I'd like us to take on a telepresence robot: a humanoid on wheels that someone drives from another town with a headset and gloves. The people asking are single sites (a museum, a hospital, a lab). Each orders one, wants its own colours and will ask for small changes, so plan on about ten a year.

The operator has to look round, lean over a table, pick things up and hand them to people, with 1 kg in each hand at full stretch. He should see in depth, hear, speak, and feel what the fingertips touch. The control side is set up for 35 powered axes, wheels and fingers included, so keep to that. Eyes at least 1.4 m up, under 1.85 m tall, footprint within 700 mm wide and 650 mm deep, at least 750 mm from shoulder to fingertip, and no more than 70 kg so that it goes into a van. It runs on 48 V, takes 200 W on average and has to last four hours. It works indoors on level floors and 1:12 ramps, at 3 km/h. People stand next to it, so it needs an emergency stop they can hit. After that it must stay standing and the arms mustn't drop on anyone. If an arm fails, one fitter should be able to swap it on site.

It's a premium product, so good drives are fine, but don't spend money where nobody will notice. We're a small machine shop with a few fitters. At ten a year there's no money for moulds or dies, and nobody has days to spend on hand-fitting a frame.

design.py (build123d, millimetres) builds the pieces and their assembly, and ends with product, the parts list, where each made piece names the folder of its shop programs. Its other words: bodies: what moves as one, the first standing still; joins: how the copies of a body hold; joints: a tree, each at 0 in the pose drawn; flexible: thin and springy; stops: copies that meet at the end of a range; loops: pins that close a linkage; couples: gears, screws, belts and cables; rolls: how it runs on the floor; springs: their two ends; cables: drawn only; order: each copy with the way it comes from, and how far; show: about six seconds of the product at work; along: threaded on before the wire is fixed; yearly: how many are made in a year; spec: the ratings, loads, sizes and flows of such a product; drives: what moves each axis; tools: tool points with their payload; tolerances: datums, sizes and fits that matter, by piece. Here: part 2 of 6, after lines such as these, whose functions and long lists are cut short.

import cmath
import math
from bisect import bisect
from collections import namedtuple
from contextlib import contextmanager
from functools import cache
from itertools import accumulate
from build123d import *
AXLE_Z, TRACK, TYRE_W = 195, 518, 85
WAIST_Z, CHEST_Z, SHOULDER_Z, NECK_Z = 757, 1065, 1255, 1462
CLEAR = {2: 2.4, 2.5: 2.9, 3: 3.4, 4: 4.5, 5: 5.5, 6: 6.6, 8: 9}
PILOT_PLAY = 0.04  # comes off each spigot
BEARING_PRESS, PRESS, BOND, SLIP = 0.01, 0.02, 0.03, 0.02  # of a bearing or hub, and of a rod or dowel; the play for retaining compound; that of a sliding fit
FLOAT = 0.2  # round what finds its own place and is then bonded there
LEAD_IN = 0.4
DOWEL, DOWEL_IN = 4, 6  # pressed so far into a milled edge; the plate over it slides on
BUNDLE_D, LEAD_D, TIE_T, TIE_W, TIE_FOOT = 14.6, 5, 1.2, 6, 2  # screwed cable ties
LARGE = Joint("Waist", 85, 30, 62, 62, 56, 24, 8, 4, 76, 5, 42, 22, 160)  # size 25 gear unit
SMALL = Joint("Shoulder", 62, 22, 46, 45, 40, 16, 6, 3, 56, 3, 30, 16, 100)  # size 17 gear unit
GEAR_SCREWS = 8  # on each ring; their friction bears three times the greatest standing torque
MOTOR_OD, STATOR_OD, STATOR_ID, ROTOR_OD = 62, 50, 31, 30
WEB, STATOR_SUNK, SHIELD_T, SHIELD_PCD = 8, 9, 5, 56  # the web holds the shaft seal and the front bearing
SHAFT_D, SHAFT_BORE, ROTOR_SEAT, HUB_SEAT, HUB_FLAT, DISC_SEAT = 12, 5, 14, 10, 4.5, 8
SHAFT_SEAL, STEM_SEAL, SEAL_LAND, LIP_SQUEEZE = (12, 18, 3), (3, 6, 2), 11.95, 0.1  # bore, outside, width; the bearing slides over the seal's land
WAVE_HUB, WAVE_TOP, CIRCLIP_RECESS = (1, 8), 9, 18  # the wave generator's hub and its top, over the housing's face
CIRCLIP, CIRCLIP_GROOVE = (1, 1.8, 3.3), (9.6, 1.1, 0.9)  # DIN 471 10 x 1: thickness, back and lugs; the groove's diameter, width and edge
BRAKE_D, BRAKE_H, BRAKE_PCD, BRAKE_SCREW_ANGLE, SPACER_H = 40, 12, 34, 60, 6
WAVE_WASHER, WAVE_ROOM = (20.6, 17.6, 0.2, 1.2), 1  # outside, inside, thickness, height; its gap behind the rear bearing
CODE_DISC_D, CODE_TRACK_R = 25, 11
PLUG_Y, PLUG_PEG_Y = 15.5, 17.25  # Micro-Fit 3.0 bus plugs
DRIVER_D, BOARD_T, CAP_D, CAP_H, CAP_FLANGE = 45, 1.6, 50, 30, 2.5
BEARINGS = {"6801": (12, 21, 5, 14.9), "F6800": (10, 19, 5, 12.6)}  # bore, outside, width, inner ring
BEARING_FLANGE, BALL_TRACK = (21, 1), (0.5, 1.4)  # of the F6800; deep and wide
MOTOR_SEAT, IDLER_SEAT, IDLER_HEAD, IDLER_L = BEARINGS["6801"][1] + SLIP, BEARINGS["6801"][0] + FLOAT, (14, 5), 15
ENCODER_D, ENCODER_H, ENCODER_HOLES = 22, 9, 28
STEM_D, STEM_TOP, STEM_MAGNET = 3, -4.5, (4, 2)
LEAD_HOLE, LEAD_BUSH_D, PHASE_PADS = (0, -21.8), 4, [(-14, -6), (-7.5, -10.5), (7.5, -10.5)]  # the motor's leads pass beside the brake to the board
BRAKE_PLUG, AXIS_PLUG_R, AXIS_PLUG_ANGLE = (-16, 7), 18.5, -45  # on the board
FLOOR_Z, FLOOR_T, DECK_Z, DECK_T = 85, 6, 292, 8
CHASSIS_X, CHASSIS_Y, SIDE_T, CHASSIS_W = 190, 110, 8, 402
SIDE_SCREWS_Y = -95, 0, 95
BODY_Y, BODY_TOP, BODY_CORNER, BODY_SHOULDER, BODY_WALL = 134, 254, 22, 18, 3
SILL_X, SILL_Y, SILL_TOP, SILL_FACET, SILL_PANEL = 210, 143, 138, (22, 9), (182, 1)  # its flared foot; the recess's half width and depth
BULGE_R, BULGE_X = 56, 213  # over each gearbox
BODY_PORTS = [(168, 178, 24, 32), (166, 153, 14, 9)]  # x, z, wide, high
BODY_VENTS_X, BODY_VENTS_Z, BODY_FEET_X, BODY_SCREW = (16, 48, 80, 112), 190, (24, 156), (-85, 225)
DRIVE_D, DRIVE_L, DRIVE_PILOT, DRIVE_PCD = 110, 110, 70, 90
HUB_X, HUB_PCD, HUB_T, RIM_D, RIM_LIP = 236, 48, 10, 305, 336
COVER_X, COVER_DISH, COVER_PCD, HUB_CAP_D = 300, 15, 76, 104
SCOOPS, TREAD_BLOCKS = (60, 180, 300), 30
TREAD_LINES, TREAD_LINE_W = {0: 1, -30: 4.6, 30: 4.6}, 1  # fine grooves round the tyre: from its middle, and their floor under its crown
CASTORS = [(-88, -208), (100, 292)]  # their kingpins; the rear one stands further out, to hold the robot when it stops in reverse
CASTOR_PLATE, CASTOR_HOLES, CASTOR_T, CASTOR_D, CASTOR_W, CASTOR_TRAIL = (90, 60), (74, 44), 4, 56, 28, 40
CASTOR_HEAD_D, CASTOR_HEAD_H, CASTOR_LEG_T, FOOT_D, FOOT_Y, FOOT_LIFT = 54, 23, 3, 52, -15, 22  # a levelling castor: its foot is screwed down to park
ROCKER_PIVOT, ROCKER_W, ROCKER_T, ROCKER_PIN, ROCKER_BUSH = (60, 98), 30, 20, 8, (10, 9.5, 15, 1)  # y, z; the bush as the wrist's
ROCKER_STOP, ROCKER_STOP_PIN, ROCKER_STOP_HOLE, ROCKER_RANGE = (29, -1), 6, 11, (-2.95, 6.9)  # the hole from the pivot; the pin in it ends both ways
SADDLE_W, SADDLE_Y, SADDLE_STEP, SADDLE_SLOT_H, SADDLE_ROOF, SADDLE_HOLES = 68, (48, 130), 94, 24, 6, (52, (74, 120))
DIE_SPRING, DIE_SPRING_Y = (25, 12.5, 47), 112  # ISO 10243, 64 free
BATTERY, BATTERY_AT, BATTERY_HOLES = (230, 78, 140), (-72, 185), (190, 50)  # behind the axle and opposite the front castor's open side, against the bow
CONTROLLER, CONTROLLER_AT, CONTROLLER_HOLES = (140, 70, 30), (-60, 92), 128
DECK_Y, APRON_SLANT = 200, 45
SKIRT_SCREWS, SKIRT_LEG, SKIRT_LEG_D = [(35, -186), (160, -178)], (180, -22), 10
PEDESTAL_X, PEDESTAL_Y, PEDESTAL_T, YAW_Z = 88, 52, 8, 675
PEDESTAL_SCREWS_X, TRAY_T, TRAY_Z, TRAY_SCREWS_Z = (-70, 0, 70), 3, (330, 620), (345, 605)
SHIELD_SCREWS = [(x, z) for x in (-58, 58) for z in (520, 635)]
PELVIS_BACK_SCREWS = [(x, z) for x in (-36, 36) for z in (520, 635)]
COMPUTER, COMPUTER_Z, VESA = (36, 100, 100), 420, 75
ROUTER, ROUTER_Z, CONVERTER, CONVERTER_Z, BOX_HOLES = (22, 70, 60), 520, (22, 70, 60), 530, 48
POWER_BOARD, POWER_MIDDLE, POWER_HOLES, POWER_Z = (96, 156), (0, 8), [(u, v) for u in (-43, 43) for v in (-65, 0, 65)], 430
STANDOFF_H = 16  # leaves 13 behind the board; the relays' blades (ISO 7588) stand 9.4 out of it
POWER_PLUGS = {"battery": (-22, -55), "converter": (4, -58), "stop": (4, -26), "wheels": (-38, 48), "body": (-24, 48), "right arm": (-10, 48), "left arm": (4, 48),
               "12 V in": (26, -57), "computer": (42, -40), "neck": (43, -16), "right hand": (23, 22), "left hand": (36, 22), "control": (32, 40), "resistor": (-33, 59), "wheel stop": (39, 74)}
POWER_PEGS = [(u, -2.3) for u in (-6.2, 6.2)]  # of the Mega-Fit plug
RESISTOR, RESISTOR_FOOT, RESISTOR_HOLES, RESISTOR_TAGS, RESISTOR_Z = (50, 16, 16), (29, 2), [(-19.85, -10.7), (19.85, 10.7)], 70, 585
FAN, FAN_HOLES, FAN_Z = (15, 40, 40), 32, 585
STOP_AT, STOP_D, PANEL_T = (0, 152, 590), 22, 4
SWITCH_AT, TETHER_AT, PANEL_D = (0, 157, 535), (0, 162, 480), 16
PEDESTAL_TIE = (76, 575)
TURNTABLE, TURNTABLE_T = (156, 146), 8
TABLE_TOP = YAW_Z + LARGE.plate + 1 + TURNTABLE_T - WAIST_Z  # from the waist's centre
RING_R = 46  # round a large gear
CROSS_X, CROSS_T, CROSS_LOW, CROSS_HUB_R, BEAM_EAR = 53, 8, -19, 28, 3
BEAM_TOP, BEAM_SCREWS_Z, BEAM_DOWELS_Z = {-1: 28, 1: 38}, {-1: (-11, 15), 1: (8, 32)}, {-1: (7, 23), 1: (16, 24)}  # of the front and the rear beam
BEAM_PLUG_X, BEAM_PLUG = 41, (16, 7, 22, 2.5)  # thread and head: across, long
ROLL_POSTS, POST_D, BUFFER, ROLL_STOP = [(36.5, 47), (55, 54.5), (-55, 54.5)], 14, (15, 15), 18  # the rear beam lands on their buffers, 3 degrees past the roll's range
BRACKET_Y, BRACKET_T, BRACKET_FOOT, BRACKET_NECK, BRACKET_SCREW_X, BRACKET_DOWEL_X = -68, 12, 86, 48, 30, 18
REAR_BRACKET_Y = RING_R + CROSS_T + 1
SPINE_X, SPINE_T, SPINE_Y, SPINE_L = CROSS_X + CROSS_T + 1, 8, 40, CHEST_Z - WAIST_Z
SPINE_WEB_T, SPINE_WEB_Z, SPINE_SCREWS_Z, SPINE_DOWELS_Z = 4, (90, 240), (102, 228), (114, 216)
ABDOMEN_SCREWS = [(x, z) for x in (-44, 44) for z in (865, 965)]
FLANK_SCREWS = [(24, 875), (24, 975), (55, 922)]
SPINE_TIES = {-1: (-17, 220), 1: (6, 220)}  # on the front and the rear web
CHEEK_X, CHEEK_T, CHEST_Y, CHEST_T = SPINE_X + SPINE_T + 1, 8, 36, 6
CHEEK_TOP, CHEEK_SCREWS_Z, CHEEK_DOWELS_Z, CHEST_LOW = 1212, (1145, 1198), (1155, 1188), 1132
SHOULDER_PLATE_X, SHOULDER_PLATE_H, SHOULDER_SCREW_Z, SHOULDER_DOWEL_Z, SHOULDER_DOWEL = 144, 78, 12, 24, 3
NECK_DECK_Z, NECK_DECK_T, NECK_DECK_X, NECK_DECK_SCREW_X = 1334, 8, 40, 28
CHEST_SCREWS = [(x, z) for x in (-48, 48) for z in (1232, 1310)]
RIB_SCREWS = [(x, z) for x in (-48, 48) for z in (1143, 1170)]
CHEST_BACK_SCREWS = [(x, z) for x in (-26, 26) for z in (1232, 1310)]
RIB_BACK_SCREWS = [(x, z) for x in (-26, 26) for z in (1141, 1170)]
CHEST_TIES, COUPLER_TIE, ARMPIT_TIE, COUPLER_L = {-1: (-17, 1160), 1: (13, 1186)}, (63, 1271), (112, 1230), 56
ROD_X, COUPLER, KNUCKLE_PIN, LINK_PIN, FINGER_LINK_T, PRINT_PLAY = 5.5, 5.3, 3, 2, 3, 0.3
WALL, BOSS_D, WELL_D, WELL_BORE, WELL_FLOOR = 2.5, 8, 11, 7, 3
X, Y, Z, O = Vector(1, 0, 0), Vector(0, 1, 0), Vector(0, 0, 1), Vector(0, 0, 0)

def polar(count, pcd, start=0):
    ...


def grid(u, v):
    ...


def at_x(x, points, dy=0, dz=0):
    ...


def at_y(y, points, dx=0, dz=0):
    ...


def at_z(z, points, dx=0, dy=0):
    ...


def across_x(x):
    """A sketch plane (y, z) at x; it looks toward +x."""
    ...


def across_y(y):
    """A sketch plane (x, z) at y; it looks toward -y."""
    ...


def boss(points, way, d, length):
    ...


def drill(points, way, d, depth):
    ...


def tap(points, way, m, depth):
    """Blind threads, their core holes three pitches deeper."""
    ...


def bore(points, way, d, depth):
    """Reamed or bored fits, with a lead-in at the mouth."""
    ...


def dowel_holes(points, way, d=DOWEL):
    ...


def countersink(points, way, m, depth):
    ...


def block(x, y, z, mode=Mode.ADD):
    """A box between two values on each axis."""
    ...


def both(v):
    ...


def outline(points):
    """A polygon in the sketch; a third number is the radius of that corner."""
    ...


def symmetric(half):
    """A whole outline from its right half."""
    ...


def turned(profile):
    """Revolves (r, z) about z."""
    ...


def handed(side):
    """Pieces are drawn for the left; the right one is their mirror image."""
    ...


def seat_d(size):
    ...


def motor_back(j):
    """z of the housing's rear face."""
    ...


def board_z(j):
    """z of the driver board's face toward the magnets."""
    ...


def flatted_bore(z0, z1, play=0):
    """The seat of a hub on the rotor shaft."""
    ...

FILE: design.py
@cache
def make_circlip():
    """DIN 471; its gap lies over the shaft's flat."""
    (thick, back, lug), r = CIRCLIP, CIRCLIP_GROOVE[0] / 2
    with BuildPart() as clip:
        with BuildSketch():
            with Locations((0, -back / 4)):
                Circle(r + 0.75 * back)
            with Locations([(x, r + lug / 4) for x in both(2.1)]):
                SlotOverall(1.4 * lug, 3, rotation=90)
            with Locations([(x, r + lug / 2) for x in both(2.1)]):
                Circle(0.75, mode=Mode.SUBTRACT)
            Circle(r, mode=Mode.SUBTRACT)
            with Locations((0, r)):
                Rectangle(1.4, 2 * lug, mode=Mode.SUBTRACT)
        extrude(amount=thick)
    return clip.part


@cache
def make_gear_output(j):
    """Output flange, inner ring and flexspline cup."""
    r, cup, spigot, face = j.out / 2, j.cup / 2 - 0.1, (j.spigot - PILOT_PLAY) / 2, j.plate + 1
    with BuildPart() as out:
        turned([(0, -4), ((STEM_D + BOND) / 2, -4), ((STEM_D + BOND) / 2, -11), (cup - 1, -11), (cup - 1, 3 - j.ring), (cup, 3 - j.ring), (cup, -10.1), (r, -10.1), (r, face), (spigot, face),
                (spigot, face + 3 - LEAD_IN), (spigot - LEAD_IN, face + 3), (0, face + 3)])
        drill(at_z(face, polar(GEAR_SCREWS, j.bolt_pcd)), -Z, j.bolt, 11)
    return out.part


@cache
def make_wave_generator(j):
    low, high = (z - j.ring for z in WAVE_HUB)
    with BuildPart() as wave:
        boss([Z * (WAVE_TOP - j.ring)], -Z, j.cup - 2.4, 6)
        boss([Z * low], Z, 14, 2)
        drill([Z * high], Z, CIRCLIP_RECESS, WAVE_TOP)
        flatted_bore(low, high)
    return wave.part


BEARING_SUNK = WEB - BEARINGS["6801"][2]


def housing_profile(j):
    """(r, z) with z = 0 at the gear."""
    r, back, spigot, seat, seal, lip = MOTOR_OD / 2, motor_back(j) + j.ring, (j.cup - PILOT_PLAY) / 2, MOTOR_SEAT / 2, SHAFT_SEAL[1] / 2, 7.5
    flange = [(r, -10), (j.od / 2, -10)] if j.od > MOTOR_OD else []
    return [(lip, 2), (spigot - LEAD_IN, 2), (spigot, 2 - LEAD_IN), (spigot, 0), (j.od / 2, 0), *reversed(flange), (r, back), (STATOR_OD / 2 + LEAD_IN, back), (STATOR_OD / 2, back + LEAD_IN),
            (STATOR_OD / 2, -STATOR_SUNK), (STATOR_OD / 2 - 1.5, -STATOR_SUNK), (STATOR_OD / 2 - 1.5, -WEB), (seat + LEAD_IN, -WEB), (seat, -WEB + LEAD_IN), (seat, -BEARING_SUNK),
            (seal + LEAD_IN, -BEARING_SUNK), (seal, 2 * LEAD_IN - BEARING_SUNK), (seal, WAVE_HUB[0]), (lip, WAVE_HUB[0])]


@cache
def make_joint_housing(j):
    with BuildPart() as housing:
        turned(housing_profile(j))
        if j.od > MOTOR_OD:
            drill(at_z(0, polar(GEAR_SCREWS, j.fix_pcd)), -Z, j.fix, 10)
        else:
            tap(at_z(0, polar(GEAR_SCREWS, j.fix_pcd)), -Z, j.fix, 8.5)
        tap(at_z(motor_back(j) + j.ring, SHIELD_SCREW_RING), Z, 3, 6.5)
    return housing.part


@cache
def make_stator(j):
    with BuildPart() as stator:
        turned([(STATOR_ID / 2, 0), (STATOR_OD / 2 - 0.02, 0), (STATOR_OD / 2 - 0.02, -j.stator), (STATOR_ID / 2, -j.stator)])
    return stator.part


@cache
def make_rotor(j):
    with BuildPart() as rotor:
        turned([(ROTOR_SEAT / 2 + 0.02, 0), (ROTOR_OD / 2, 0), (ROTOR_OD / 2, 4 - j.stator), (ROTOR_SEAT / 2 + 0.02, 4 - j.stator)])
    return rotor.part


SHAFT_END, STEM_SEAL_SUNK = WAVE_HUB[1] + sum(CIRCLIP_GROOVE[1:]), STEM_SEAL[2] + 0.5


def shaft_steps(j):
    """(diameter, z where it ends), from the wave generator's end."""
    front, back = -j.ring, motor_back(j)
    journal = SHAFT_D + BEARING_PRESS
    return [(HUB_SEAT - BOND, front + WAVE_HUB[0]), (SEAL_LAND, front - BEARING_SUNK + 2 * LEAD_IN), (journal, front - WEB), (ROTOR_SEAT, front - STATOR_SUNK), (ROTOR_SEAT + 2, front - STATOR_SUNK - 2),
            (ROTOR_SEAT, back + 2), (journal, back - SHIELD_T), (HUB_SEAT, back - SHIELD_T - BRAKE_H - 0.5), (DISC_SEAT, back - SHIELD_T - BRAKE_H - 2.5)]


def shaft_profile(j):
    points, z = [], SHAFT_END - j.ring
    for k, (d, end) in enumerate(shaft_steps(j)):  # the wave generator, the seal's lip and the front bearing each have a lead-in
        points += [(d / 2 - 0.3, z), (d / 2, z - 0.3)] if k < 2 else [(d / 2, z - 2 * LEAD_IN * (k == 2))]
        points.append((d / 2, end))
        z = end
    r, z = points.pop()
    return [*points, (r, z + LEAD_IN), (r - LEAD_IN, z)]


def shaft_flats(j):
    steps = shaft_steps(j)
    return [(steps[0][1], SHAFT_END - j.ring), (steps[-1][1], steps[-3][1])]


@cache
def make_rotor_shaft(j):
    profile, (groove, wide, _), clip = shaft_profile(j), CIRCLIP_GROOVE, WAVE_HUB[1] - j.ring
    with BuildPart() as shaft:
        turned([(SHAFT_BORE / 2, profile[0][1]), *profile, (SHAFT_BORE / 2, profile[-1][1])])
        bore([Z * profile[0][1]], -Z, STEM_SEAL[1], STEM_SEAL_SUNK)
        with BuildSketch(Plane.XY.offset(clip)):
            Circle(HUB_SEAT)
            Circle(groove / 2, mode=Mode.SUBTRACT)
        extrude(amount=wide, mode=Mode.SUBTRACT)
        for span in shaft_flats(j):
            block(both(HUB_SEAT), (HUB_FLAT, HUB_SEAT), span, Mode.SUBTRACT)
    return shaft.part


def shield_profile():
    spigot, seat, floor = (STATOR_OD - PILOT_PLAY) / 2, MOTOR_SEAT / 2, -3 - WAVE_ROOM
    return [(8.5, -SHIELD_T), (MOTOR_OD / 2, -SHIELD_T), (MOTOR_OD / 2, 0), (spigot, 0), (spigot, 2 - LEAD_IN), (spigot - LEAD_IN, 2), (seat + LEAD_IN, 2), (seat, 2 - LEAD_IN), (seat, floor), (8.5, floor)]


SHIELD_SCREW_RING, CAP_SCREWS = polar(3, SHIELD_PCD, 90), polar(2, SHIELD_PCD)
BRAKE_SCREWS, BOARD_SCREWS = polar(2, BRAKE_PCD, BRAKE_SCREW_ANGLE), polar(2, BRAKE_PCD)


@cache
def make_end_shield():
    with BuildPart() as shield:
        turned(shield_profile())
        drill(at_z(0, SHIELD_SCREW_RING), -Z, CLEAR[3], SHIELD_T)
        drill(at_z(0, CAP_SCREWS), -Z, 3, SHIELD_T)
        drill(at_z(2, BRAKE_SCREWS + BOARD_SCREWS), -Z, 2.5, SHIELD_T + 2)
        drill(at_z(2, [LEAD_HOLE]), -Z, LEAD_BUSH_D, SHIELD_T + 2)
    return shield.part


@cache
def make_wave_washer():
    outside, inside, thick, high = WAVE_WASHER
    with BuildPart() as washer:
        rims = [Edge.make_spline([Vector(*p, (high - thick) * (1 + math.cos(k * math.pi / 4)) / 2) for k, p in enumerate(polar(24, d))], periodic=True) for d in (inside, outside)]
        add(Solid.extrude(Face.make_surface_from_curves(*rims), Z * thick))
    return washer.part


@cache
def make_brake_body():
    with BuildPart() as brake:
        turned([(14.2, 0), (BRAKE_D / 2, 0), (BRAKE_D / 2, -BRAKE_H), (6, -BRAKE_H), (6, -3.1), (14.2, -3.1)])
        drill(at_z(0, BRAKE_SCREWS + BOARD_SCREWS), -Z, CLEAR[2.5], BRAKE_H)
    return brake.part


@cache
def make_brake_disc():
    with BuildPart() as disc:
        boss([(0, 0, -0.1)], -Z, 28, 2.9)
        flatted_bore(-3, 0, BOND)
    return disc.part


@cache
def make_encoder_ring():
    """The rotor's code disc is read by light, so that the output's magnet is the only one near the board."""
    hole = (DISC_SEAT + BOND) / 2
    with BuildPart() as ring:
        turned([(hole, 0), (6, 0), (6, -1.4), (CODE_DISC_D / 2, -1.4), (CODE_DISC_D / 2, -2), (hole, -2)])
    return ring.part


def stem_end(j):
    """A rod brings the output's angle through the hollow shaft; its magnet ends 2 from the board."""
    return board_z(j) + 2 + STEM_MAGNET[1]


@cache
def make_driver_board():
    with BuildPart() as board:
        boss([O], Z, DRIVER_D, BOARD_T)
        drill(at_z(0, BOARD_SCREWS), Z, 2.7, BOARD_T)
        drill([Y * y for y in both(PLUG_PEG_Y)], Z, 3, BOARD_T)
    return board.part


@cache
def make_joint_cap():
    r = CAP_D / 2
    with BuildPart() as cap:
        turned([(r - 1.5, 0), (MOTOR_OD / 2, 0), (MOTOR_OD / 2, -CAP_FLANGE), (r, -CAP_FLANGE), (r, -CAP_H, 3), (0, -CAP_H), (0, 1.5 - CAP_H), (r - 1.5, 1.5 - CAP_H, 1.5)])
        drill(at_z(0, CAP_SCREWS), -Z, CLEAR[3], CAP_FLANGE)
        drill(at_z(0, polar(3, CAP_D + 7.2, 90)), -Z, 7, CAP_FLANGE)  # it comes off over the shield's screws
        with Locations(Rot(0, 0, 180 - AXIS_PLUG_ANGLE)):  # the axis encoder's plug
            block((19, 26), both(4.5), (-CAP_H, -BRAKE_H - SPACER_H - BOARD_T), Mode.SUBTRACT)
        for s in (-1, 1):  # the bus plugs, in and out
            block(both(7), (s * 16, s * 26), (-CAP_H, -BRAKE_H - SPACER_H - BOARD_T), Mode.SUBTRACT)
    return cap.part


@cache
def make_bearing_ring(size, outer):
    hole, outside, width, inner = BEARINGS[size]
    play, (deep, wide) = 0.05 * outer, BALL_TRACK
    low, high = (width - wide) / 2 + play, (width + wide) / 2 - play
    race = [(inner / 2 + play - r, z) for r, z in ((0, 0), (0, low), (deep, low), (deep, high), (0, high), (0, width))]
    with BuildPart() as ring:
        turned([*race, *(((outside if outer else hole) / 2, z) for z in (width, 0))])
        if outer and size.startswith("F"):
            flange, thick = BEARING_FLANGE
            turned([(outside / 2, 0), (flange / 2, 0), (flange / 2, thick), (outside / 2, thick)])
    return ring.part


def idler_profile():
    r, (head, high) = (BEARINGS["6801"][0] - SLIP) / 2, IDLER_HEAD
    return [(r - LEAD_IN, -IDLER_L), (r, LEAD_IN - IDLER_L), (r, 0), (head / 2, 0), (head / 2, high)]


@cache
def make_idler_axle():
    with BuildPart() as axle:
        turned([(0, -IDLER_L), *idler_profile(), (0, IDLER_HEAD[1])])
    return axle.part


@cache
def make_axis_encoder():
    with BuildPart() as encoder:
        with BuildSketch():
            SlotCenterToCenter(ENCODER_HOLES, 7)
        extrude(amount=3)
        boss([O], Z, ENCODER_D, ENCODER_H)
        drill([O], Z, 17, 5)
        drill(at_z(0, polar(2, ENCODER_HOLES)), Z, CLEAR[2.5], 3)
    return encoder.part


@cache
def make_magnet(d, high):
    with BuildPart() as magnet:
        boss([O], Z, d, high)
    return magnet.part


def gear_seat(j, plane):
    """Pilot bore and countersunk screws of a gear unit; the plane is its mounting face and looks through the plate."""
    bore([plane.origin], plane.z_dir, j.pilot, j.plate)
    countersink([plane.from_local_coords((*p, j.plate)) for p in polar(GEAR_SCREWS, j.fix_pcd)], -plane.z_dir, j.fix, j.plate)


def output_seat(j, plane, thick, sunk=False):
    """Pilot hole and bolt circle on a gear's output flange, which lies in the plane."""
    bore([plane.origin], plane.z_dir, j.spigot, thick)
    heads = [plane.from_local_coords((*p, thick)) for p in polar(GEAR_SCREWS, j.bolt_pcd)]
    if sunk:
        countersink(heads, -plane.z_dir, j.bolt, thick)
    else:
        drill(heads, -plane.z_dir, CLEAR[j.bolt], thick)


def idler_seat(plane, thick, size="6801"):
    """A bearing's seat from the plane's side, with a shoulder and an encoder's screws beyond it."""
    _, outside, width, _ = BEARINGS[size]
    bore([plane.origin], plane.z_dir, seat_d(size), width)
    drill([plane.origin], plane.z_dir, outside - 3, thick)
    drill([plane.from_local_coords((*p, 0)) for p in polar(2, ENCODER_HOLES)], plane.z_dir, 2.5, thick)


def facing(origin, way, x_dir=None):
    return Plane(Vector(origin), x_dir=x_dir or (Y if abs(Vector(way).X) > 0.9 else X), z_dir=way)


# ================================================================ base
SIDE_MID, FLOOR_TOP, DECK_TOP = CHASSIS_X + SIDE_T / 2, FLOOR_Z + FLOOR_T, DECK_Z + DECK_T
SIDE_SCREWS = [(x, y) for x in both(SIDE_MID) for y in SIDE_SCREWS_Y]
PEDESTAL_SCREWS = [(x, y) for x in PEDESTAL_SCREWS_X for y in both(PEDESTAL_Y + PEDESTAL_T / 2)]
DECK_SKIRT_SCREWS = [(s * x, t * y) for s in (-1, 1) for t in (-1, 1) for x, y in SKIRT_SCREWS]
BODY_FEET = [(x, 8 - SILL_Y + BODY_WALL) for x in BODY_FEET_X]
ROCKER_X, SADDLE_SLOT, SPRING_SEAT_Z = CASTORS[1][0], ROCKER_W + 2 * ROCKER_BUSH[3] + FLOAT, FLOOR_Z + ROCKER_T
SADDLE_SCREWS = [(x, y) for x in both(SADDLE_HOLES[0] / 2) for y in SADDLE_HOLES[1]]
CONTROLLER_SCREWS = [(CONTROLLER_AT[0] + x, CONTROLLER_AT[1]) for x in both(CONTROLLER_HOLES / 2)]


def sill_corner(inset=0):
    """(x, y) of the body's foot round its front left corner."""
    return [(SILL_X - SILL_FACET[0] - inset / 5, inset - SILL_Y), (SILL_X - inset, SILL_FACET[1] - SILL_Y + 2 * inset / 3)]


@cache
def make_chassis_floor():
    """Steel: it carries the front castor and the battery on outriggers, and keeps the centre of mass low."""
    (x, y), half = CASTORS[0], sill_corner()
    with BuildPart() as floor:
        with BuildSketch(Plane.XY.offset(FLOOR_Z)):
            outline(symmetric([*half, *((u, -v) for u, v in reversed(half))]))
            with Locations((x, y - CASTOR_PLATE[1] / 2 - 2)):
                RectangleRounded(CASTOR_PLATE[0] + 4, -y, 6, align=(Align.CENTER, Align.MIN))
            with Locations((BATTERY_AT[0], BATTERY_AT[1] + BATTERY[1] / 2)):
                RectangleRounded(BATTERY[0], BATTERY_AT[1], 6, align=(Align.CENTER, Align.MAX))
            with GridLocations(180, 0, 2, 1):
                RectangleRounded(70, 54, 15, mode=Mode.SUBTRACT)  # air for the drives, and the way to their brakes' hand releases
            with Locations((ROCKER_X, SADDLE_Y[0] - 3)):
                RectangleRounded(ROCKER_W + 4, SILL_Y, 3, align=(Align.CENTER, Align.MIN), mode=Mode.SUBTRACT)
        extrude(amount=FLOOR_T)
        drill(at_z(FLOOR_Z, SIDE_SCREWS) + at_z(FLOOR_Z, SADDLE_SCREWS, ROCKER_X) + at_z(FLOOR_Z, grid(*BATTERY_HOLES), *BATTERY_AT), Z, CLEAR[5], FLOOR_T)
        drill(at_z(FLOOR_Z, grid(*CASTOR_HOLES), x, y), Z, 6, FLOOR_T)
        drill(at_z(FLOOR_Z, CONTROLLER_SCREWS), Z, 4, FLOOR_T)
        drill([p for u, v in BODY_FEET for p in at_z(FLOOR_Z, grid(2 * u, 2 * v))], Z, CLEAR[3], FLOOR_T)
    return floor.part


@cache
def make_chassis_side():
    with BuildPart() as side:
        with BuildSketch(across_x(CHASSIS_X)):
            with Locations((0, (FLOOR_TOP + DECK_Z) / 2)):
                Rectangle(2 * CHASSIS_Y, DECK_Z - FLOOR_TOP)
        extrude(amount=SIDE_T)
        bore([(CHASSIS_X, 0, AXLE_Z)], X, DRIVE_PILOT, SIDE_T)
        drill(at_x(CHASSIS_X, polar(4, DRIVE_PCD, 45), dz=AXLE_Z), X, CLEAR[8], SIDE_T)
        for z, way in ((FLOOR_TOP, Z), (DECK_Z, -Z)):
            tap([(SIDE_MID, y, z) for y in SIDE_SCREWS_Y], way, 5, 12)
        drill([(CHASSIS_X, y, BODY_SCREW[1]) for y in both(BODY_SCREW[0])], X, 4, SIDE_T)
    return side.part


def scooter_body(inset):
    """The front left quarter, solid: a round-shouldered box on a flared foot, with a bulge over the gearbox."""
    flank, corner = CHASSIS_X + SIDE_T + BODY_WALL - inset, sill_corner(inset)
    with BuildPart(mode=Mode.PRIVATE) as sill:
        with BuildSketch(Plane.XY.offset(FLOOR_TOP)):
            outline([(0, 0), (0, inset - SILL_Y), *corner, (SILL_X - inset, 0)])
        extrude(amount=SILL_TOP - FLOOR_TOP)
        with BuildSketch(Plane.XZ):
            outline([(0, FLOOR_TOP), (SILL_X - inset, FLOOR_TOP), (flank + 1, SILL_TOP - inset), (0, SILL_TOP - inset)])
        extrude(amount=SILL_Y, mode=Mode.INTERSECT)
    with BuildPart(mode=Mode.PRIVATE) as bulge:
        turned([(0, CHASSIS_X), (BULGE_R - inset, CHASSIS_X), (BULGE_R - inset, BULGE_X - inset, 6 - inset), (0, BULGE_X - inset)])
    with BuildPart(mode=Mode.PRIVATE) as body:
        with BuildSketch(Plane.XY.offset(FLOOR_TOP)):
            outline([(0, 0), (0, inset - BODY_Y), (flank, inset - BODY_Y, BODY_CORNER - inset), (flank, 0)])
        extrude(amount=BODY_TOP - FLOOR_TOP)
        with BuildSketch(Plane.YZ):
            outline([(0, FLOOR_TOP), (0, BODY_TOP - inset), (inset - BODY_Y - 0.5, BODY_TOP - inset, BODY_SHOULDER - inset), (inset - BODY_Y - 0.5, FLOOR_TOP)])
        extrude(amount=SILL_X, mode=Mode.INTERSECT)
        add([sill.part, facing(Z * AXLE_Z, X) * bulge.part])
    return body.part


@cache
def make_chassis_cover(side=1):
    """A quarter of the body; the rear ones are the front ones turned round. It stands on the floor and lies against a side plate."""
    half, deep = SILL_PANEL
    with BuildPart() as cover:
        add(scooter_body(0))
        add(scooter_body(BODY_WALL), mode=Mode.SUBTRACT)
        block((0, CHASSIS_X + SIDE_T), (-CHASSIS_Y - 1, 0), (FLOOR_TOP, DECK_Z), Mode.SUBTRACT)
        block((0, PRINT_PLAY), (-SILL_Y, 0), (FLOOR_TOP, BODY_TOP), Mode.SUBTRACT)  # the seams
        block((0, BULGE_X), (-PRINT_PLAY, BULGE_R), (FLOOR_TOP, BODY_TOP), Mode.SUBTRACT)
        block((0, half), (-SILL_Y, deep - SILL_Y), (FLOOR_TOP + 5, SILL_TOP), Mode.SUBTRACT)
        with BuildSketch(across_y(10 - BODY_Y)):
            for x, z, wide, high in BODY_PORTS:
                with Locations((x, z)):
                    RectangleRounded(wide, high, 3)
            with Locations([(x, BODY_VENTS_Z) for x in BODY_VENTS_X]):
                SlotOverall(50, 10, rotation=90)
            if side < 0:  # at the rear, the castor's rocker passes here
                with Locations((ROCKER_X, FLOOR_TOP)):
                    RectangleRounded(CASTOR_PLATE[0] + 8, 2 * SADDLE_SLOT_H + 6, 4)
        extrude(amount=SILL_Y, mode=Mode.SUBTRACT)
        for x, y in BODY_FEET:
            block((x - 5, x + 5), (2 - SILL_Y, y + 5), (FLOOR_TOP, FLOOR_TOP + 14))
        drill(at_z(FLOOR_TOP, BODY_FEET), Z, 2.3, 12)
        drill([(CHASSIS_X, *BODY_SCREW)], X, CLEAR[4], 20)
        drill([(CHASSIS_X, 0, AXLE_Z)], X, 44, 30)  # the hub's shaft
        handed(side)
    return cover.part


SPRING_POCKET = DIE_SPRING[0] + 1.5


@cache
def make_castor_saddle():
    """Straddles the rear castor's rocker: two cheeks for its pins, and a tower over its spring."""
    (front, rear), (y, z), seat = SADDLE_Y, ROCKER_PIVOT, SPRING_SEAT_Z + DIE_SPRING[2]
    with BuildPart() as saddle:
        block(both(SADDLE_W / 2), SADDLE_Y, (FLOOR_TOP, seat + SADDLE_ROOF))
        fillet(saddle.edges().filter_by(Axis.Z), 4)
        block(both(SADDLE_W), (front, SADDLE_STEP), (FLOOR_TOP + SADDLE_SLOT_H + SADDLE_ROOF, seat + SADDLE_ROOF), Mode.SUBTRACT)
        block(both(SADDLE_SLOT / 2), SADDLE_Y, (FLOOR_TOP, FLOOR_TOP + SADDLE_SLOT_H), Mode.SUBTRACT)
        drill([(0, DIE_SPRING_Y, FLOOR_TOP)], Z, SPRING_POCKET, seat - FLOOR_TOP)
        for d, behind in ((ROCKER_PIN, 0), (ROCKER_STOP_PIN, ROCKER_STOP[0])):
            drill([(-SADDLE_W / 2, y + behind, z)], X, d - PRESS, SADDLE_W)
        tap(at_z(FLOOR_TOP, SADDLE_SCREWS), Z, 5, 12)
    return saddle.part


@cache
def make_castor_rocker():
    (y, z), kingpin, (wide, long) = ROCKER_PIVOT, CASTORS[1][1], (v / 2 + 2 for v in CASTOR_PLATE)
    with BuildPart() as rocker:
        with BuildSketch(Plane.XY.offset(FLOOR_Z)):
            outline(symmetric([(ROCKER_W / 2, SADDLE_Y[0], 2), (ROCKER_W / 2, kingpin - long - 20, 20), (wide, kingpin - long, 6), (wide, kingpin + long, 6)]))
        extrude(amount=ROCKER_T)
        drill([(-ROCKER_W / 2, y, z)], X, ROCKER_BUSH[0], ROCKER_W)
        drill(at_x(-ROCKER_W / 2, [ROCKER_STOP], y, z), X, ROCKER_STOP_HOLE, ROCKER_W)
        tap(at_z(FLOOR_Z, grid(*CASTOR_HOLES), 0, kingpin), Z, 6, 10)
    return rocker.part

@cache
def make_deck():
    with BuildPart() as deck:
        with BuildSketch(Plane.XY.offset(DECK_Z)):
            RectangleRounded(CHASSIS_W, 2 * DECK_Y, 36)
            RectangleRounded(130, 76, 15, mode=Mode.SUBTRACT)  # the harness goes up here
            with GridLocations(280, 0, 2, 1):
                RectangleRounded(64, 220, 15, mode=Mode.SUBTRACT)
            with GridLocations(0, 246, 1, 2):
                RectangleRounded(170, 76, 15, mode=Mode.SUBTRACT)
        extrude(amount=DECK_T)
        drill(at_z(DECK_Z, SIDE_SCREWS + PEDESTAL_SCREWS), Z, CLEAR[5], DECK_T)
        drill(at_z(DECK_Z, DECK_SKIRT_SCREWS), Z, CLEAR[3], DECK_T)
    return deck.part


@cache
def make_wheel_drive():
    """z is the axle, from the side plate's inner face outward."""
    r, pilot = DRIVE_D / 2, DRIVE_PILOT / 2 - 0.03
    with BuildPart() as case:
        turned([(0, -DRIVE_L), (r - 12, -DRIVE_L, 4), (r - 12, -45), (r, -45, 3), (r, 0), (pilot, 0), (pilot, SIDE_T + 3), (pilot - 1, SIDE_T + 4), (20.05, SIDE_T + 4), (20.05, -30), (0, -30)])
        drill(at_z(0, polar(4, DRIVE_PCD, 45)), -Z, 8, 16)
        block(both(7), (FLOOR_TOP + 5 - AXLE_Z, 14 - r), (8 - DRIVE_L, 14 - DRIVE_L))
    return case.part


@cache
def make_wheel_hub():
    face = HUB_X - CHASSIS_X
    with BuildPart() as hub:
        turned([(0, -29.9), (20, -29.9), (20, face - 14), (33, face - 14), (33, face), (12.48, face), (12.48, face + 5), (12, face + 6), (0, face + 6)])
        drill(at_z(face, polar(4, HUB_PCD, 45)), -Z, 8, 14)
    return hub.part


@cache
def make_rim():
    """12 inch alloy rim; z is the axle, from the middle of the tyre outward."""
    hub, bed, lip, half = HUB_X - TRACK / 2, RIM_D / 2, RIM_LIP / 2, COVER_X - WALL - TRACK / 2
    with BuildPart() as rim:
        turned([(12.5, hub), (58, hub), (64, hub + 14), (bed - 8, 8), (bed - 4, 0), (bed - 4, -half + 4), (lip - 4, -half), (lip, -half), (lip, -half + 3), (bed, -half + 8), (bed, half - 12), (lip, half - 3), (lip, half),
                (lip - 4, half), (bed - 6, half - 12), (bed - 12, 14), (60, hub + 19), (54, hub + HUB_T), (12.5, hub + HUB_T)])
        drill(at_z(hub, polar(4, HUB_PCD, 45)), Z, CLEAR[8], HUB_T)
        drill(at_z(hub, polar(3, COVER_PCD)), Z, 4, HUB_T)
    return rim.part


@cache
def make_tyre():
    """85/50-12; its two rows of tread grooves sweep the same way, across three fine lines."""
    bed, lip, half, wide = RIM_D / 2, RIM_LIP / 2, COVER_X - WALL - TRACK / 2, TYRE_W / 2
    with BuildPart() as tyre:
        with BuildSketch(Plane.XZ):
            outline([(bed, -half + 8), (lip, -half + 3), (lip + 1, -half), (lip + 8, -wide), (AXLE_Z - 6, -wide + 2, 10), (AXLE_Z, -14), (AXLE_Z, 14), (AXLE_Z - 6, wide - 2, 10), (lip + 8, wide), (lip + 1, half),
                     (lip, half - 3), (bed, half - 12)])
            with Locations([(AXLE_Z - depth, z) for z, depth in TREAD_LINES.items()]):
                Rectangle(5, TREAD_LINE_W, align=(Align.MIN, Align.CENTER), mode=Mode.SUBTRACT)
        revolve(axis=Axis.Z)
        grooves = []
        for s in (-1, 1):
            with BuildSketch(Plane((AXLE_Z - 7, 0, 0), x_dir=Y * s, z_dir=X)) as groove:
                with BuildLine():
                    ThreePointArc((-24, 3), (6, 16), (22, wide + 1))
                    Line((22, wide + 1), (19, wide + 1))
                    ThreePointArc((19, wide + 1), (4, 18), (-24, 5))
                    Line((-24, 5), (-24, 3))
                make_face()
            cutter = extrude(amount=10, dir=X, mode=Mode.PRIVATE)
            grooves += [cutter.rotate(Axis.Z, (k + (s > 0) / 2) * 360 / TREAD_BLOCKS) for k in range(TREAD_BLOCKS)]
        add(grooves, mode=Mode.SUBTRACT)
    return tyre.part


@cache
def make_castor_plate():
    with BuildPart() as plate:
        with BuildSketch():
            RectangleRounded(*CASTOR_PLATE, 8)
        extrude(amount=-CASTOR_T)
        turned([(0, 0), (24, 0), (24, -7, 1.5), (6, -7), (6, -16), (0, -16)])
        drill(at_z(0, grid(*CASTOR_HOLES)), -Z, CLEAR[6], CASTOR_T)
    return plate.part


CASTOR_AXLE, FOOT_TOP = Vector(0, CASTOR_TRAIL, CASTOR_D / 2 - FLOOR_Z), FOOT_LIFT + 27 - FLOOR_Z


@cache
def make_castor_fork():
    """The domed head over the ball race; two legs sweep back from it to the riveted axle, and the foot's spindle hangs under its brow."""
    r, axle, brow = CASTOR_HEAD_D / 2, CASTOR_AXLE.Z, -CASTOR_HEAD_H
    with BuildPart() as fork:
        with BuildSketch(across_x(0)):
            outline([(-4, -11), (CASTOR_TRAIL + 4, -15, 22), (CASTOR_TRAIL + 17, axle + 6, 24), (CASTOR_TRAIL + 10, axle - 17, 12), (14, axle - 15, 16), (3, brow - 12, 12), (-4, brow)])
        extrude(amount=r, both=True)
        block(both(r - CASTOR_LEG_T), both(60), (brow + 4, -FLOOR_Z), Mode.SUBTRACT)
        turned([(0, -7.1), (r - 2, -7.1, 7), (r + 1, brow + 5, 10), (r + 1, brow), (0, brow)])
        boss([CASTOR_AXLE - X * r], X, 8, 2 * r)
        for s in (-1, 1):
            boss([CASTOR_AXLE + X * s * r], X * s, 11, 1.5)
        boss([(0, FOOT_Y, brow)], -Z, 12, brow - FOOT_TOP + 12)
        with BuildSketch(Plane((0, FOOT_Y, brow - 2))):  # lock nut
            RegularPolygon(9.5, 6, major_radius=False)
        extrude(amount=-7)
        drill([O], -Z, 12.1, 16.1)
    return fork.part


@cache
def make_castor_foot():
    """Thumbwheel and rubber pad."""
    r, sole = FOOT_D / 2, FOOT_LIFT - FLOOR_Z
    with BuildPart() as foot:
        turned([(0, sole), (r, sole, 4), (r, sole + 18, 2), (r - 2.5, sole + 19), (r - 2.5, FOOT_TOP, 2), (6, FOOT_TOP), (6, FOOT_TOP - 12), (0, FOOT_TOP - 12)])
    return foot.part


@cache
def make_castor_wheel():
    with BuildPart() as wheel:
        turned([(4.05, -CASTOR_W / 2), (CASTOR_D / 2, -CASTOR_W / 2, 7), (CASTOR_D / 2, CASTOR_W / 2, 7), (4.05, CASTOR_W / 2)])
    return wheel.part


@cache
def make_battery():
    with BuildPart() as battery:
        Box(*BATTERY, align=(Align.CENTER, Align.CENTER, Align.MIN))
        fillet(battery.edges().filter_by(Axis.Z), 6)
        drill(at_z(0, grid(*BATTERY_HOLES)), Z, 5, 11)
    return battery.part


def bent_strip(path, thick, radius):
    """The section of a bent strip, in the sketch: its left face follows the path, bends have this inner radius."""
    near, far = [], []
    for k, point in enumerate(path):
        ways = [(Vector(b) - Vector(a)).normalized() for a, b in zip(path[max(k - 1, 0):k + 1], path[max(k - 1, 0) + 1:k + 2])]
        shift = sum((w.cross(Z) * thick for w in ways), O)
        left = len(ways) > 1 and ways[0].cross(ways[1]).Z > 0
        near.append((*point, *([radius + thick * (not left)] if len(ways) > 1 else [])))
        far.append((point[0] + shift.X, point[1] + shift.Y, *([radius + thick * left] if len(ways) > 1 else [])))
    outline(near + far[::-1])


@cache
def make_wheel_controller():
    with BuildPart() as unit:
        block(both(CONTROLLER[0] / 2), both(CONTROLLER[1] / 2), (0, 3))
        block(both(CONTROLLER[0] / 2 - 14), both(CONTROLLER[1] / 2), (3, CONTROLLER[2]))
        drill([(x, 0, 0) for x in both(CONTROLLER_HOLES / 2)], Z, CLEAR[4], 3)
    return unit.part


@cache
def make_tether_socket():
    with BuildPart() as socket:
        turned([(0, -16), (PANEL_D / 2, -16), (PANEL_D / 2, 0), (11, 0), (11, 2), (7.5, 2), (7.5, 9), (6, 9), (6, 0), (0, 0)])
    return socket.part


@cache
def make_main_switch():
    with BuildPart() as switch:
        turned([(0, -30), (7, -30), (7, -14), (PANEL_D / 2, -14), (PANEL_D / 2, 0), (9, 0), (9, 1.5), (6, 2), (6, 3), (0, 3)])
    return switch.part


@cache
def make_panel_nut(d):
    with BuildPart() as nut:
        with BuildSketch():
            RegularPolygon(d / 2 + 2.5, 6, major_radius=False)
            Circle(d / 2, mode=Mode.SUBTRACT)
        extrude(amount=4)
    return nut.part


@cache
def make_stop_button():
    """For a 22 mm panel hole (IEC 60947-5-1)."""
    with BuildPart() as button:
        turned([(0, -42), (10.5, -42), (10.5, -14), (STOP_D / 2, -14), (STOP_D / 2, 0), (15, 0), (15, 6), (9, 6), (9, 14), (20, 14), (20, 24, 8), (0, 24)])
    return button.part


# ================================================================ pedestal
TRAY_SCREWS = [(y, z) for y in both(PEDESTAL_Y + PEDESTAL_T / 2) for z in TRAY_SCREWS_Z]
ACCESS_D = 10  # a driver reaches the front shells' screws through the rear plates


@cache
def make_pedestal_plate(rear):
    s = 1 if rear else -1
    with BuildPart() as plate:
        with BuildSketch(across_y(s * (PEDESTAL_Y + PEDESTAL_T / 2))):
            with Locations((0, (DECK_TOP + YAW_Z) / 2)):
                Rectangle(2 * PEDESTAL_X, YAW_Z - DECK_TOP)
            for z, high in ((412, 170), (578, 84)):
                with Locations((0, z)):
                    RectangleRounded(130, high, 18, mode=Mode.SUBTRACT)
        extrude(amount=PEDESTAL_T / 2, both=True)
        y = s * (PEDESTAL_Y + PEDESTAL_T / 2)
        for z, way in ((DECK_TOP, Z), (YAW_Z, -Z)):
            tap([(x, y, z) for x in PEDESTAL_SCREWS_X], way, 5, 10)
        for t in (-1, 1):
            tap([(t * PEDESTAL_X, y, z) for z in TRAY_SCREWS_Z], -X * t, 4, 9)
        drill(at_y(s * PEDESTAL_Y, SHIELD_SCREWS), Y * s, ACCESS_D if rear else CLEAR[3], PEDESTAL_T)
        drill([(s * PEDESTAL_TIE[0], s * PEDESTAL_Y, PEDESTAL_TIE[1])], Y * s, 3, PEDESTAL_T)
        if rear:
            drill(at_y(PEDESTAL_Y, PELVIS_BACK_SCREWS), Y, 3, PEDESTAL_T)
    return plate.part


def tray_blank(s):
    with BuildSketch(across_x(s * (PEDESTAL_X + TRAY_T / 2))) as blank:
        with Locations((0, sum(TRAY_Z) / 2)):
            RectangleRounded(2 * (PEDESTAL_Y + PEDESTAL_T + 4), TRAY_Z[1] - TRAY_Z[0], 5)
        with Locations((0, TRAY_Z[0] + 20)):
            SlotOverall(60, 16, mode=Mode.SUBTRACT)  # cables
    extrude(blank.sketch, amount=TRAY_T / 2, both=True)
    drill(at_x(s * PEDESTAL_X, TRAY_SCREWS), X * s, CLEAR[4], TRAY_T)


@cache
def make_computer_tray():
    with BuildPart() as tray:
        tray_blank(1)
        drill(at_x(PEDESTAL_X, grid(VESA, VESA), dz=COMPUTER_Z), X, CLEAR[4], TRAY_T)  # VESA 75
        drill(at_x(PEDESTAL_X, polar(2, BOX_HOLES, 90), dz=ROUTER_Z), X, CLEAR[3], TRAY_T)
        drill(at_x(PEDESTAL_X, polar(2, FAN_HOLES * math.sqrt(2), 45), dz=FAN_Z), X, 3, TRAY_T)
        drill([(PEDESTAL_X, 0, FAN_Z)], X, 36, TRAY_T)
    return tray.part


@cache
def make_power_tray():
    with BuildPart() as tray:
        tray_blank(-1)
        drill(at_x(-PEDESTAL_X, POWER_HOLES, dz=POWER_Z), -X, 4.2, TRAY_T)
        drill(at_x(-PEDESTAL_X, polar(2, BOX_HOLES, 90), dz=CONVERTER_Z), -X, CLEAR[3], TRAY_T)
        drill(at_x(-PEDESTAL_X, RESISTOR_HOLES, dz=RESISTOR_Z), -X, 3, TRAY_T)
    return tray.part


@cache
def make_pedestal_top():
    with BuildPart() as top:
        with BuildSketch(Plane.XY.offset(YAW_Z)):
            RectangleRounded(2 * PEDESTAL_X, 2 * (PEDESTAL_Y + PEDESTAL_T + 3), 6)
        extrude(amount=LARGE.plate)
        gear_seat(LARGE, Plane.XY.offset(YAW_Z))
        countersink(at_z(YAW_Z + LARGE.plate, PEDESTAL_SCREWS), -Z, 5, LARGE.plate)
    return top.part


@cache
def make_box_unit(size, holes, m):
    """A boxed unit that stands out along z from its mounting face."""
    with BuildPart() as unit:
        with BuildSketch():
            RectangleRounded(size[1], size[2], 5)
        extrude(amount=size[0])
        drill(at_z(0, holes), Z, m, 8)
    return unit.part


@cache
def make_braking_resistor():
    (long, wide, high), (across, foot) = RESISTOR, RESISTOR_FOOT
    with BuildPart() as resistor:
        with BuildSketch(Plane.YZ):
            outline(symmetric([(across / 2, 0), (across / 2, foot), (wide / 2 - 1, foot), (wide / 2 - 0.5, high, 4)]))
        extrude(amount=long / 2, both=True)
        boss([(-RESISTOR_TAGS / 2, 0, high / 2)], X, 2.5, RESISTOR_TAGS)
        drill(at_z(0, RESISTOR_HOLES), Z, 3.2, foot)
    return resistor.part


@cache
def make_fan():
    with BuildPart() as fan:
        with BuildSketch():
            RectangleRounded(FAN[1], FAN[2], 3)
            Circle(18.5, mode=Mode.SUBTRACT)
            Circle(15.5)  # the guard's ring
            Circle(14, mode=Mode.SUBTRACT)
            Circle(10)
            Rectangle(38, 2)
            Rectangle(2, 38)
        extrude(amount=FAN[0])
        drill(at_z(0, grid(FAN_HOLES, FAN_HOLES)), Z, CLEAR[3], FAN[0])
    return fan.part


@cache
def make_sleeve(outside, inside, length):
    with BuildPart() as sleeve:
        boss([O], Z, outside, length)
        drill([O], Z, inside, length)
    return sleeve.part


def tie_eye(d):
    """From a cable tie's screw, along the plate and off it, to the middle of its loop."""
    return d / 2 + 6, d / 2 + TIE_T


@cache
def make_cable_tie(d):
    """Its foot lies on y = 0; the cables run along z."""
    with BuildPart() as tie:
        with BuildSketch():
            Polygon((-4, 0), (tie_eye(d)[0], 0), (tie_eye(d)[0], TIE_FOOT), (-4, TIE_FOOT), align=None)
            with Locations(tie_eye(d)):
                Circle(d / 2 + TIE_T - 0.1)
                Circle(d / 2, mode=Mode.SUBTRACT)
        extrude(amount=TIE_W / 2, both=True)
        drill([O], Y, CLEAR[3], TIE_FOOT)
    return tie.part


@cache
def make_standoff():
    with BuildPart() as standoff:
        boss([O], Z, 4.2, STANDOFF_H)
        drill([O], Z, 3, STANDOFF_H)
    return standoff.part


@cache
def make_power_board():
    with BuildPart() as board:
        with BuildSketch():
            with Locations(POWER_MIDDLE):
                Rectangle(*POWER_BOARD)
        extrude(amount=BOARD_T)
        drill(at_z(0, POWER_HOLES), Z, 3.2, BOARD_T)
        drill(at_z(0, POWER_PEGS, *POWER_PLUGS["12 V in"]), Z, 3, BOARD_T)
    return board.part


# ================================================================ waist and spine; from the waist's centre
# Between the two bearings of an axis the plates meet on milled edges, each with two dowels
BRACKET_SCREWS, BRACKET_DOWELS = ([(x, y) for x in both(half) for y in (BRACKET_Y + BRACKET_T - 4.5, REAR_BRACKET_Y + LARGE.plate / 2)] for half in (BRACKET_SCREW_X, BRACKET_DOWEL_X))
CROSS_SCREWS, CROSS_DOWELS = ({s: [(x, z) for x in both(CROSS_X + CROSS_T / 2) for z in heights[s]] for s in (-1, 1)} for heights in (BEAM_SCREWS_Z, BEAM_DOWELS_Z))
SPINE_SCREWS, SPINE_DOWELS = ([(x, z) for x in both(SPINE_X + SPINE_T / 2) for z in heights] for heights in (SPINE_SCREWS_Z, SPINE_DOWELS_Z))


@cache
def make_turntable():
    with BuildPart() as table:
        with BuildSketch(Plane.XY.offset(TABLE_TOP - TURNTABLE_T)):
            RectangleRounded(*TURNTABLE, 22)
        extrude(amount=TURNTABLE_T)
        output_seat(LARGE, Plane.XY.offset(TABLE_TOP - TURNTABLE_T), TURNTABLE_T)
        countersink(at_z(TABLE_TOP - TURNTABLE_T, BRACKET_SCREWS + ROLL_POSTS), Z, 5, TURNTABLE_T)
        drill(at_z(TABLE_TOP, BRACKET_DOWELS), -Z, DOWEL + SLIP, TURNTABLE_T)
    return table.part


POST_L = CROSS_LOW - BUFFER[1] - TABLE_TOP
POST_PROFILE = [(POST_D / 2 - LEAD_IN, 0), (POST_D / 2, LEAD_IN), (POST_D / 2, POST_L - LEAD_IN), (POST_D / 2 - LEAD_IN, POST_L)]


@cache
def make_roll_post():
    with BuildPart() as post:
        turned([(0, 0), *POST_PROFILE, (0, POST_L)])
        tap([O], Z, 5, 10)
        tap([Z * POST_L], -Z, 4, 11)
    return post.part


@cache
def make_buffer():
    d, high = BUFFER
    with BuildPart() as buffer:
        turned([(0, -10), (2, -10), (2, 0), (d / 2, 0), (d / 2, high, 1), (0, high)])
    return buffer.part


@cache
def make_beam_plug():
    d, long, head, high = BEAM_PLUG
    with BuildPart() as plug:
        turned([(0, -long), (d / 2, -long), (d / 2, 0), (head / 2, 0), (head / 2, high - 0.8), (head / 2 - 0.8, high), (0, high)])
        with BuildSketch(Plane.XY.offset(high)):
            RegularPolygon(2.5, 6, major_radius=False)
        extrude(amount=-4, mode=Mode.SUBTRACT)
    return plug.part


BRACKET_RIB, BRACKET_POCKET = 3, 3
BRACKET_RECESS = symmetric([(BRACKET_FOOT / 2 + 2.5, TABLE_TOP + 3, 3.2), (BRACKET_NECK / 2 - BRACKET_RIB, TABLE_TOP + 31, 28), (BRACKET_NECK / 2 - BRACKET_RIB, 26)])


@cache
def make_waist_bracket():
    """Wide foot, narrow neck, ribs along its edges."""
    foot, neck = BRACKET_FOOT / 2, BRACKET_NECK / 2
    with BuildPart() as bracket:
        with BuildSketch(across_y(BRACKET_Y + BRACKET_T)):
            outline(symmetric([(foot, TABLE_TOP), (foot, TABLE_TOP + 8, 6), (neck, TABLE_TOP + 32, 25), (neck, 20, 12)]))
        extrude(amount=BRACKET_T)
        with BuildSketch(across_y(BRACKET_Y + BRACKET_POCKET)):
            outline(BRACKET_RECESS)
        extrude(amount=BRACKET_POCKET, mode=Mode.SUBTRACT)
        idler_seat(facing((0, BRACKET_Y + BRACKET_T, 0), -Y, Z), BRACKET_T)
        tap(at_z(TABLE_TOP, BRACKET_SCREWS[::2]), Z, 5, 9)
        dowel_holes(at_z(TABLE_TOP, BRACKET_DOWELS[::2]), Z)
    return bracket.part


@cache
def make_roll_bracket():
    with BuildPart() as bracket:
        with BuildSketch(across_y(REAR_BRACKET_Y + LARGE.plate)):
            Circle(RING_R)
            with Locations((0, TABLE_TOP / 2)):
                Rectangle(2 * RING_R, -TABLE_TOP)
        extrude(amount=LARGE.plate)
        gear_seat(LARGE, facing((0, REAR_BRACKET_Y + LARGE.plate, 0), -Y, Z))
        tap(at_z(TABLE_TOP, BRACKET_SCREWS[1::2]), Z, 5, 9)
        dowel_holes(at_z(TABLE_TOP, BRACKET_DOWELS[1::2]), Z)
    return bracket.part


@cache
def make_cross_beam(rear):
    s, end, stop = 1 if rear else -1, CROSS_X + CROSS_T + BEAM_EAR, math.radians(ROLL_STOP)
    keel, face = CROSS_LOW / math.cos(stop), s * (RING_R + CROSS_T)
    with BuildPart() as beam:
        with BuildSketch(across_y(s * (RING_R + CROSS_T / 2))):
            if rear:  # its wings rise, so that they land flat on the buffers
                outline(symmetric([(0, keel), (end, keel + end * math.tan(stop), 3), (end, BEAM_TOP[s], 3)]))
                Circle(CROSS_HUB_R)
            else:
                outline(symmetric([(end, CROSS_LOW, 2), (end, BEAM_TOP[s], 2)]))
        extrude(amount=CROSS_T / 2, both=True)
        if rear:
            output_seat(LARGE, facing(Y * face, -Y, Z), CROSS_T, sunk=True)
            drill(at_y(face, CROSS_SCREWS[s]), -Y, CLEAR[5], CROSS_T)
        else:
            bore([Y * face], Y, IDLER_SEAT, CROSS_T)
            countersink(at_y(face, CROSS_SCREWS[s]), Y, 5, CROSS_T)
            drill([(BEAM_PLUG_X, face, 0)], Y, BEAM_PLUG[0], CROSS_T)  # a sight hole to the pitch drive's plugs
        drill(at_y(s * RING_R, CROSS_DOWELS[s]), Y * s, DOWEL + SLIP, CROSS_T)
    return beam.part


@cache
def make_cross_side(driven):
    s = -1 if driven else 1
    with BuildPart() as side:
        with BuildSketch(across_x(s * (CROSS_X + CROSS_T / 2))):
            if driven:
                outline([(-RING_R, -RING_R, 26), (RING_R, -RING_R, 40), (RING_R, RING_R, 7), (-RING_R, RING_R, 18)])
            else:
                outline([(-RING_R, CROSS_LOW), (RING_R, CROSS_LOW), (RING_R, BEAM_TOP[1]), (26, BEAM_TOP[1], 8), (14, BEAM_TOP[-1], 8), (-RING_R, BEAM_TOP[-1])])
        extrude(amount=CROSS_T / 2, both=True)
        if driven:
            gear_seat(LARGE, facing((-CROSS_X, 0, 0), -X))
        else:
            bore([(CROSS_X + CROSS_T, 0, 0)], -X, IDLER_SEAT, CROSS_T)
        for t in (-1, 1):
            tap([(s * (CROSS_X + CROSS_T / 2), t * RING_R, z) for z in BEAM_SCREWS_Z[t]], -Y * t, 5, 9)
            dowel_holes([(s * (CROSS_X + CROSS_T / 2), t * RING_R, z) for z in BEAM_DOWELS_Z[t]], -Y * t)
    return side.part


@cache
def make_spine_plate(side):
    """The right one sits on the waist's pitch drive, the left one carries the chest's."""
    with BuildPart() as plate:
        with BuildSketch(across_x(side * (SPINE_X + SPINE_T / 2))):
            top = [(RING_R, SPINE_L - 30), (RING_R, SPINE_L + RING_R, 40)] if side > 0 else [(SPINE_Y, SPINE_L - 50), (18, SPINE_L + 18, 16)]
            notch = [(-SPINE_Y, SPINE_WEB_Z[0] - 1, 8), (-19, 63, 12), (-19, 40, 12), (-29, 14, 20), (-29, -29, 24)]  # clears the front beam when it bows
            outline([(29, -29, 24), (29, 30, 20), (SPINE_Y, SPINE_WEB_Z[0] - 20, 20), *symmetric([(SPINE_Y, SPINE_WEB_Z[1] + 8), *top]), *notch])
            with Locations((0, sum(SPINE_WEB_Z) / 2)):
                SlotOverall(166, 38, rotation=90, mode=Mode.SUBTRACT)
        extrude(amount=SPINE_T / 2, both=True)
        if side > 0:
            idler_seat(facing((SPINE_X, 0, 0), X, Z), SPINE_T)
            gear_seat(LARGE, facing((SPINE_X, 0, SPINE_L), X))
        else:
            output_seat(LARGE, facing((-SPINE_X, 0, 0), -X), SPINE_T)
            bore([(-SPINE_X - SPINE_T, 0, SPINE_L)], X, IDLER_SEAT, SPINE_T)
        for t in (-1, 1):
            tap([(side * (SPINE_X + SPINE_T / 2), t * SPINE_Y, z) for z in SPINE_SCREWS_Z], -Y * t, 4, 9)
            dowel_holes([(side * (SPINE_X + SPINE_T / 2), t * SPINE_Y, z) for z in SPINE_DOWELS_Z], -Y * t)
    return plate.part


@cache
def make_spine_web(rear):
    s = 1 if rear else -1
    with BuildPart() as web:
        with BuildSketch(across_y(s * (SPINE_Y + SPINE_WEB_T / 2))):
            with Locations((0, sum(SPINE_WEB_Z) / 2)):
                RectangleRounded(2 * (SPINE_X + SPINE_T + 2), SPINE_WEB_Z[1] - SPINE_WEB_Z[0], 6)
                RectangleRounded(96, 64, 14, mode=Mode.SUBTRACT)
        extrude(amount=SPINE_WEB_T / 2, both=True)
        drill(at_y(s * SPINE_Y, SPINE_SCREWS), Y * s, CLEAR[4], SPINE_WEB_T)
        drill(at_y(s * SPINE_Y, SPINE_DOWELS), Y * s, DOWEL + SLIP, SPINE_WEB_T)
        drill(at_y(s * SPINE_Y, ABDOMEN_SCREWS, dz=-WAIST_Z), Y * s, ACCESS_D if rear else CLEAR[3], SPINE_WEB_T)
        drill(at_y(s * SPINE_Y, [SPINE_TIES[s]]), Y * s, 3, SPINE_WEB_T)
        if rear:
            drill([Vector(t * x, SPINE_Y, z - WAIST_Z) for t in (-1, 1) for x, z in FLANK_SCREWS], Y, 3, SPINE_WEB_T)
    return web.part


# ================================================================ chest frame
CHEEK_SCREWS, CHEEK_DOWELS = ([(x, z) for x in both(CHEEK_X + CHEEK_T / 2) for z in heights] for heights in (CHEEK_SCREWS_Z, CHEEK_DOWELS_Z))
SHOULDER_SCREWS, SHOULDER_DOWELS = ([(x, SHOULDER_Z + z) for x in both(SHOULDER_PLATE_X + SMALL.plate / 2) for z in both(half)] for half in (SHOULDER_SCREW_Z, SHOULDER_DOWEL_Z))
NECK_DECK_SCREWS = grid(2 * NECK_DECK_SCREW_X, 2 * CHEST_Y + CHEST_T)


@cache
def make_chest_cheek(side):
    with BuildPart() as cheek:
        with BuildSketch(across_x(side * (CHEEK_X + CHEEK_T / 2))):
            outline(symmetric([(29, CHEST_Z - 29, 24), (29, CHEST_Z + 30, 20), (CHEST_Y, CHEST_LOW - 6), (CHEST_Y, CHEEK_TOP)]))
            with Locations((0, CHEST_Z + 90)):
                SlotOverall(86, 36, rotation=90, mode=Mode.SUBTRACT)
        extrude(amount=CHEEK_T / 2, both=True)
        if side > 0:
            output_seat(LARGE, facing((CHEEK_X, 0, CHEST_Z), X), CHEEK_T)
        else:
            idler_seat(facing((-CHEEK_X, 0, CHEST_Z), -X, Z), CHEEK_T)
        for t in (-1, 1):
            tap([(side * (CHEEK_X + CHEEK_T / 2), t * CHEST_Y, z) for z in CHEEK_SCREWS_Z], -Y * t, 4, 8)
            dowel_holes([(side * (CHEEK_X + CHEEK_T / 2), t * CHEST_Y, z) for z in CHEEK_DOWELS_Z], -Y * t)
    return cheek.part


@cache
def make_chest_plate(rear):
    s, waist, reach = 1 if rear else -1, CHEEK_X + CHEEK_T + 2, SHOULDER_PLATE_X + SMALL.plate + 1
    with BuildPart() as plate:
        with BuildSketch(across_y(s * (CHEST_Y + CHEST_T / 2))):
            outline(symmetric([(waist, CHEST_LOW, 5), (waist, SHOULDER_Z - 31, 10), (reach, SHOULDER_Z - 31, 3), (reach, SHOULDER_Z + 31, 3), (NECK_DECK_X + 18, NECK_DECK_Z, 10)]))
            with Locations((0, SHOULDER_Z + 16)):
                RectangleRounded(116, 50, 14, mode=Mode.SUBTRACT)
            with Locations([(x, SHOULDER_Z + 4) for x in both(105)]):
                RectangleRounded(56, 36, 12, mode=Mode.SUBTRACT)
        extrude(amount=CHEST_T / 2, both=True)
        drill(at_y(s * CHEST_Y, CHEEK_SCREWS), Y * s, CLEAR[4], CHEST_T)
        drill(at_y(s * CHEST_Y, SHOULDER_SCREWS), Y * s, CLEAR[3], CHEST_T)
        drill(at_y(s * CHEST_Y, CHEEK_DOWELS), Y * s, DOWEL + SLIP, CHEST_T)
        drill(at_y(s * CHEST_Y, SHOULDER_DOWELS), Y * s, SHOULDER_DOWEL + SLIP, CHEST_T)
        drill(at_y(s * CHEST_Y, CHEST_SCREWS + RIB_SCREWS), Y * s, ACCESS_D if rear else CLEAR[3], CHEST_T)
        drill(at_y(s * CHEST_Y, [CHEST_TIES[s]]), Y * s, 3, CHEST_T)
        if rear:
            drill(at_y(CHEST_Y, CHEST_BACK_SCREWS + RIB_BACK_SCREWS), Y, 3, CHEST_T)
        else:
            drill([(t * x, -CHEST_Y, z) for t in (-1, 1) for x, z in (COUPLER_TIE, ARMPIT_TIE)], -Y, 3, CHEST_T)
        tap([(x, s * (CHEST_Y + CHEST_T / 2), NECK_DECK_Z) for x in both(NECK_DECK_SCREW_X)], -Z, 3, 8)
    return plate.part
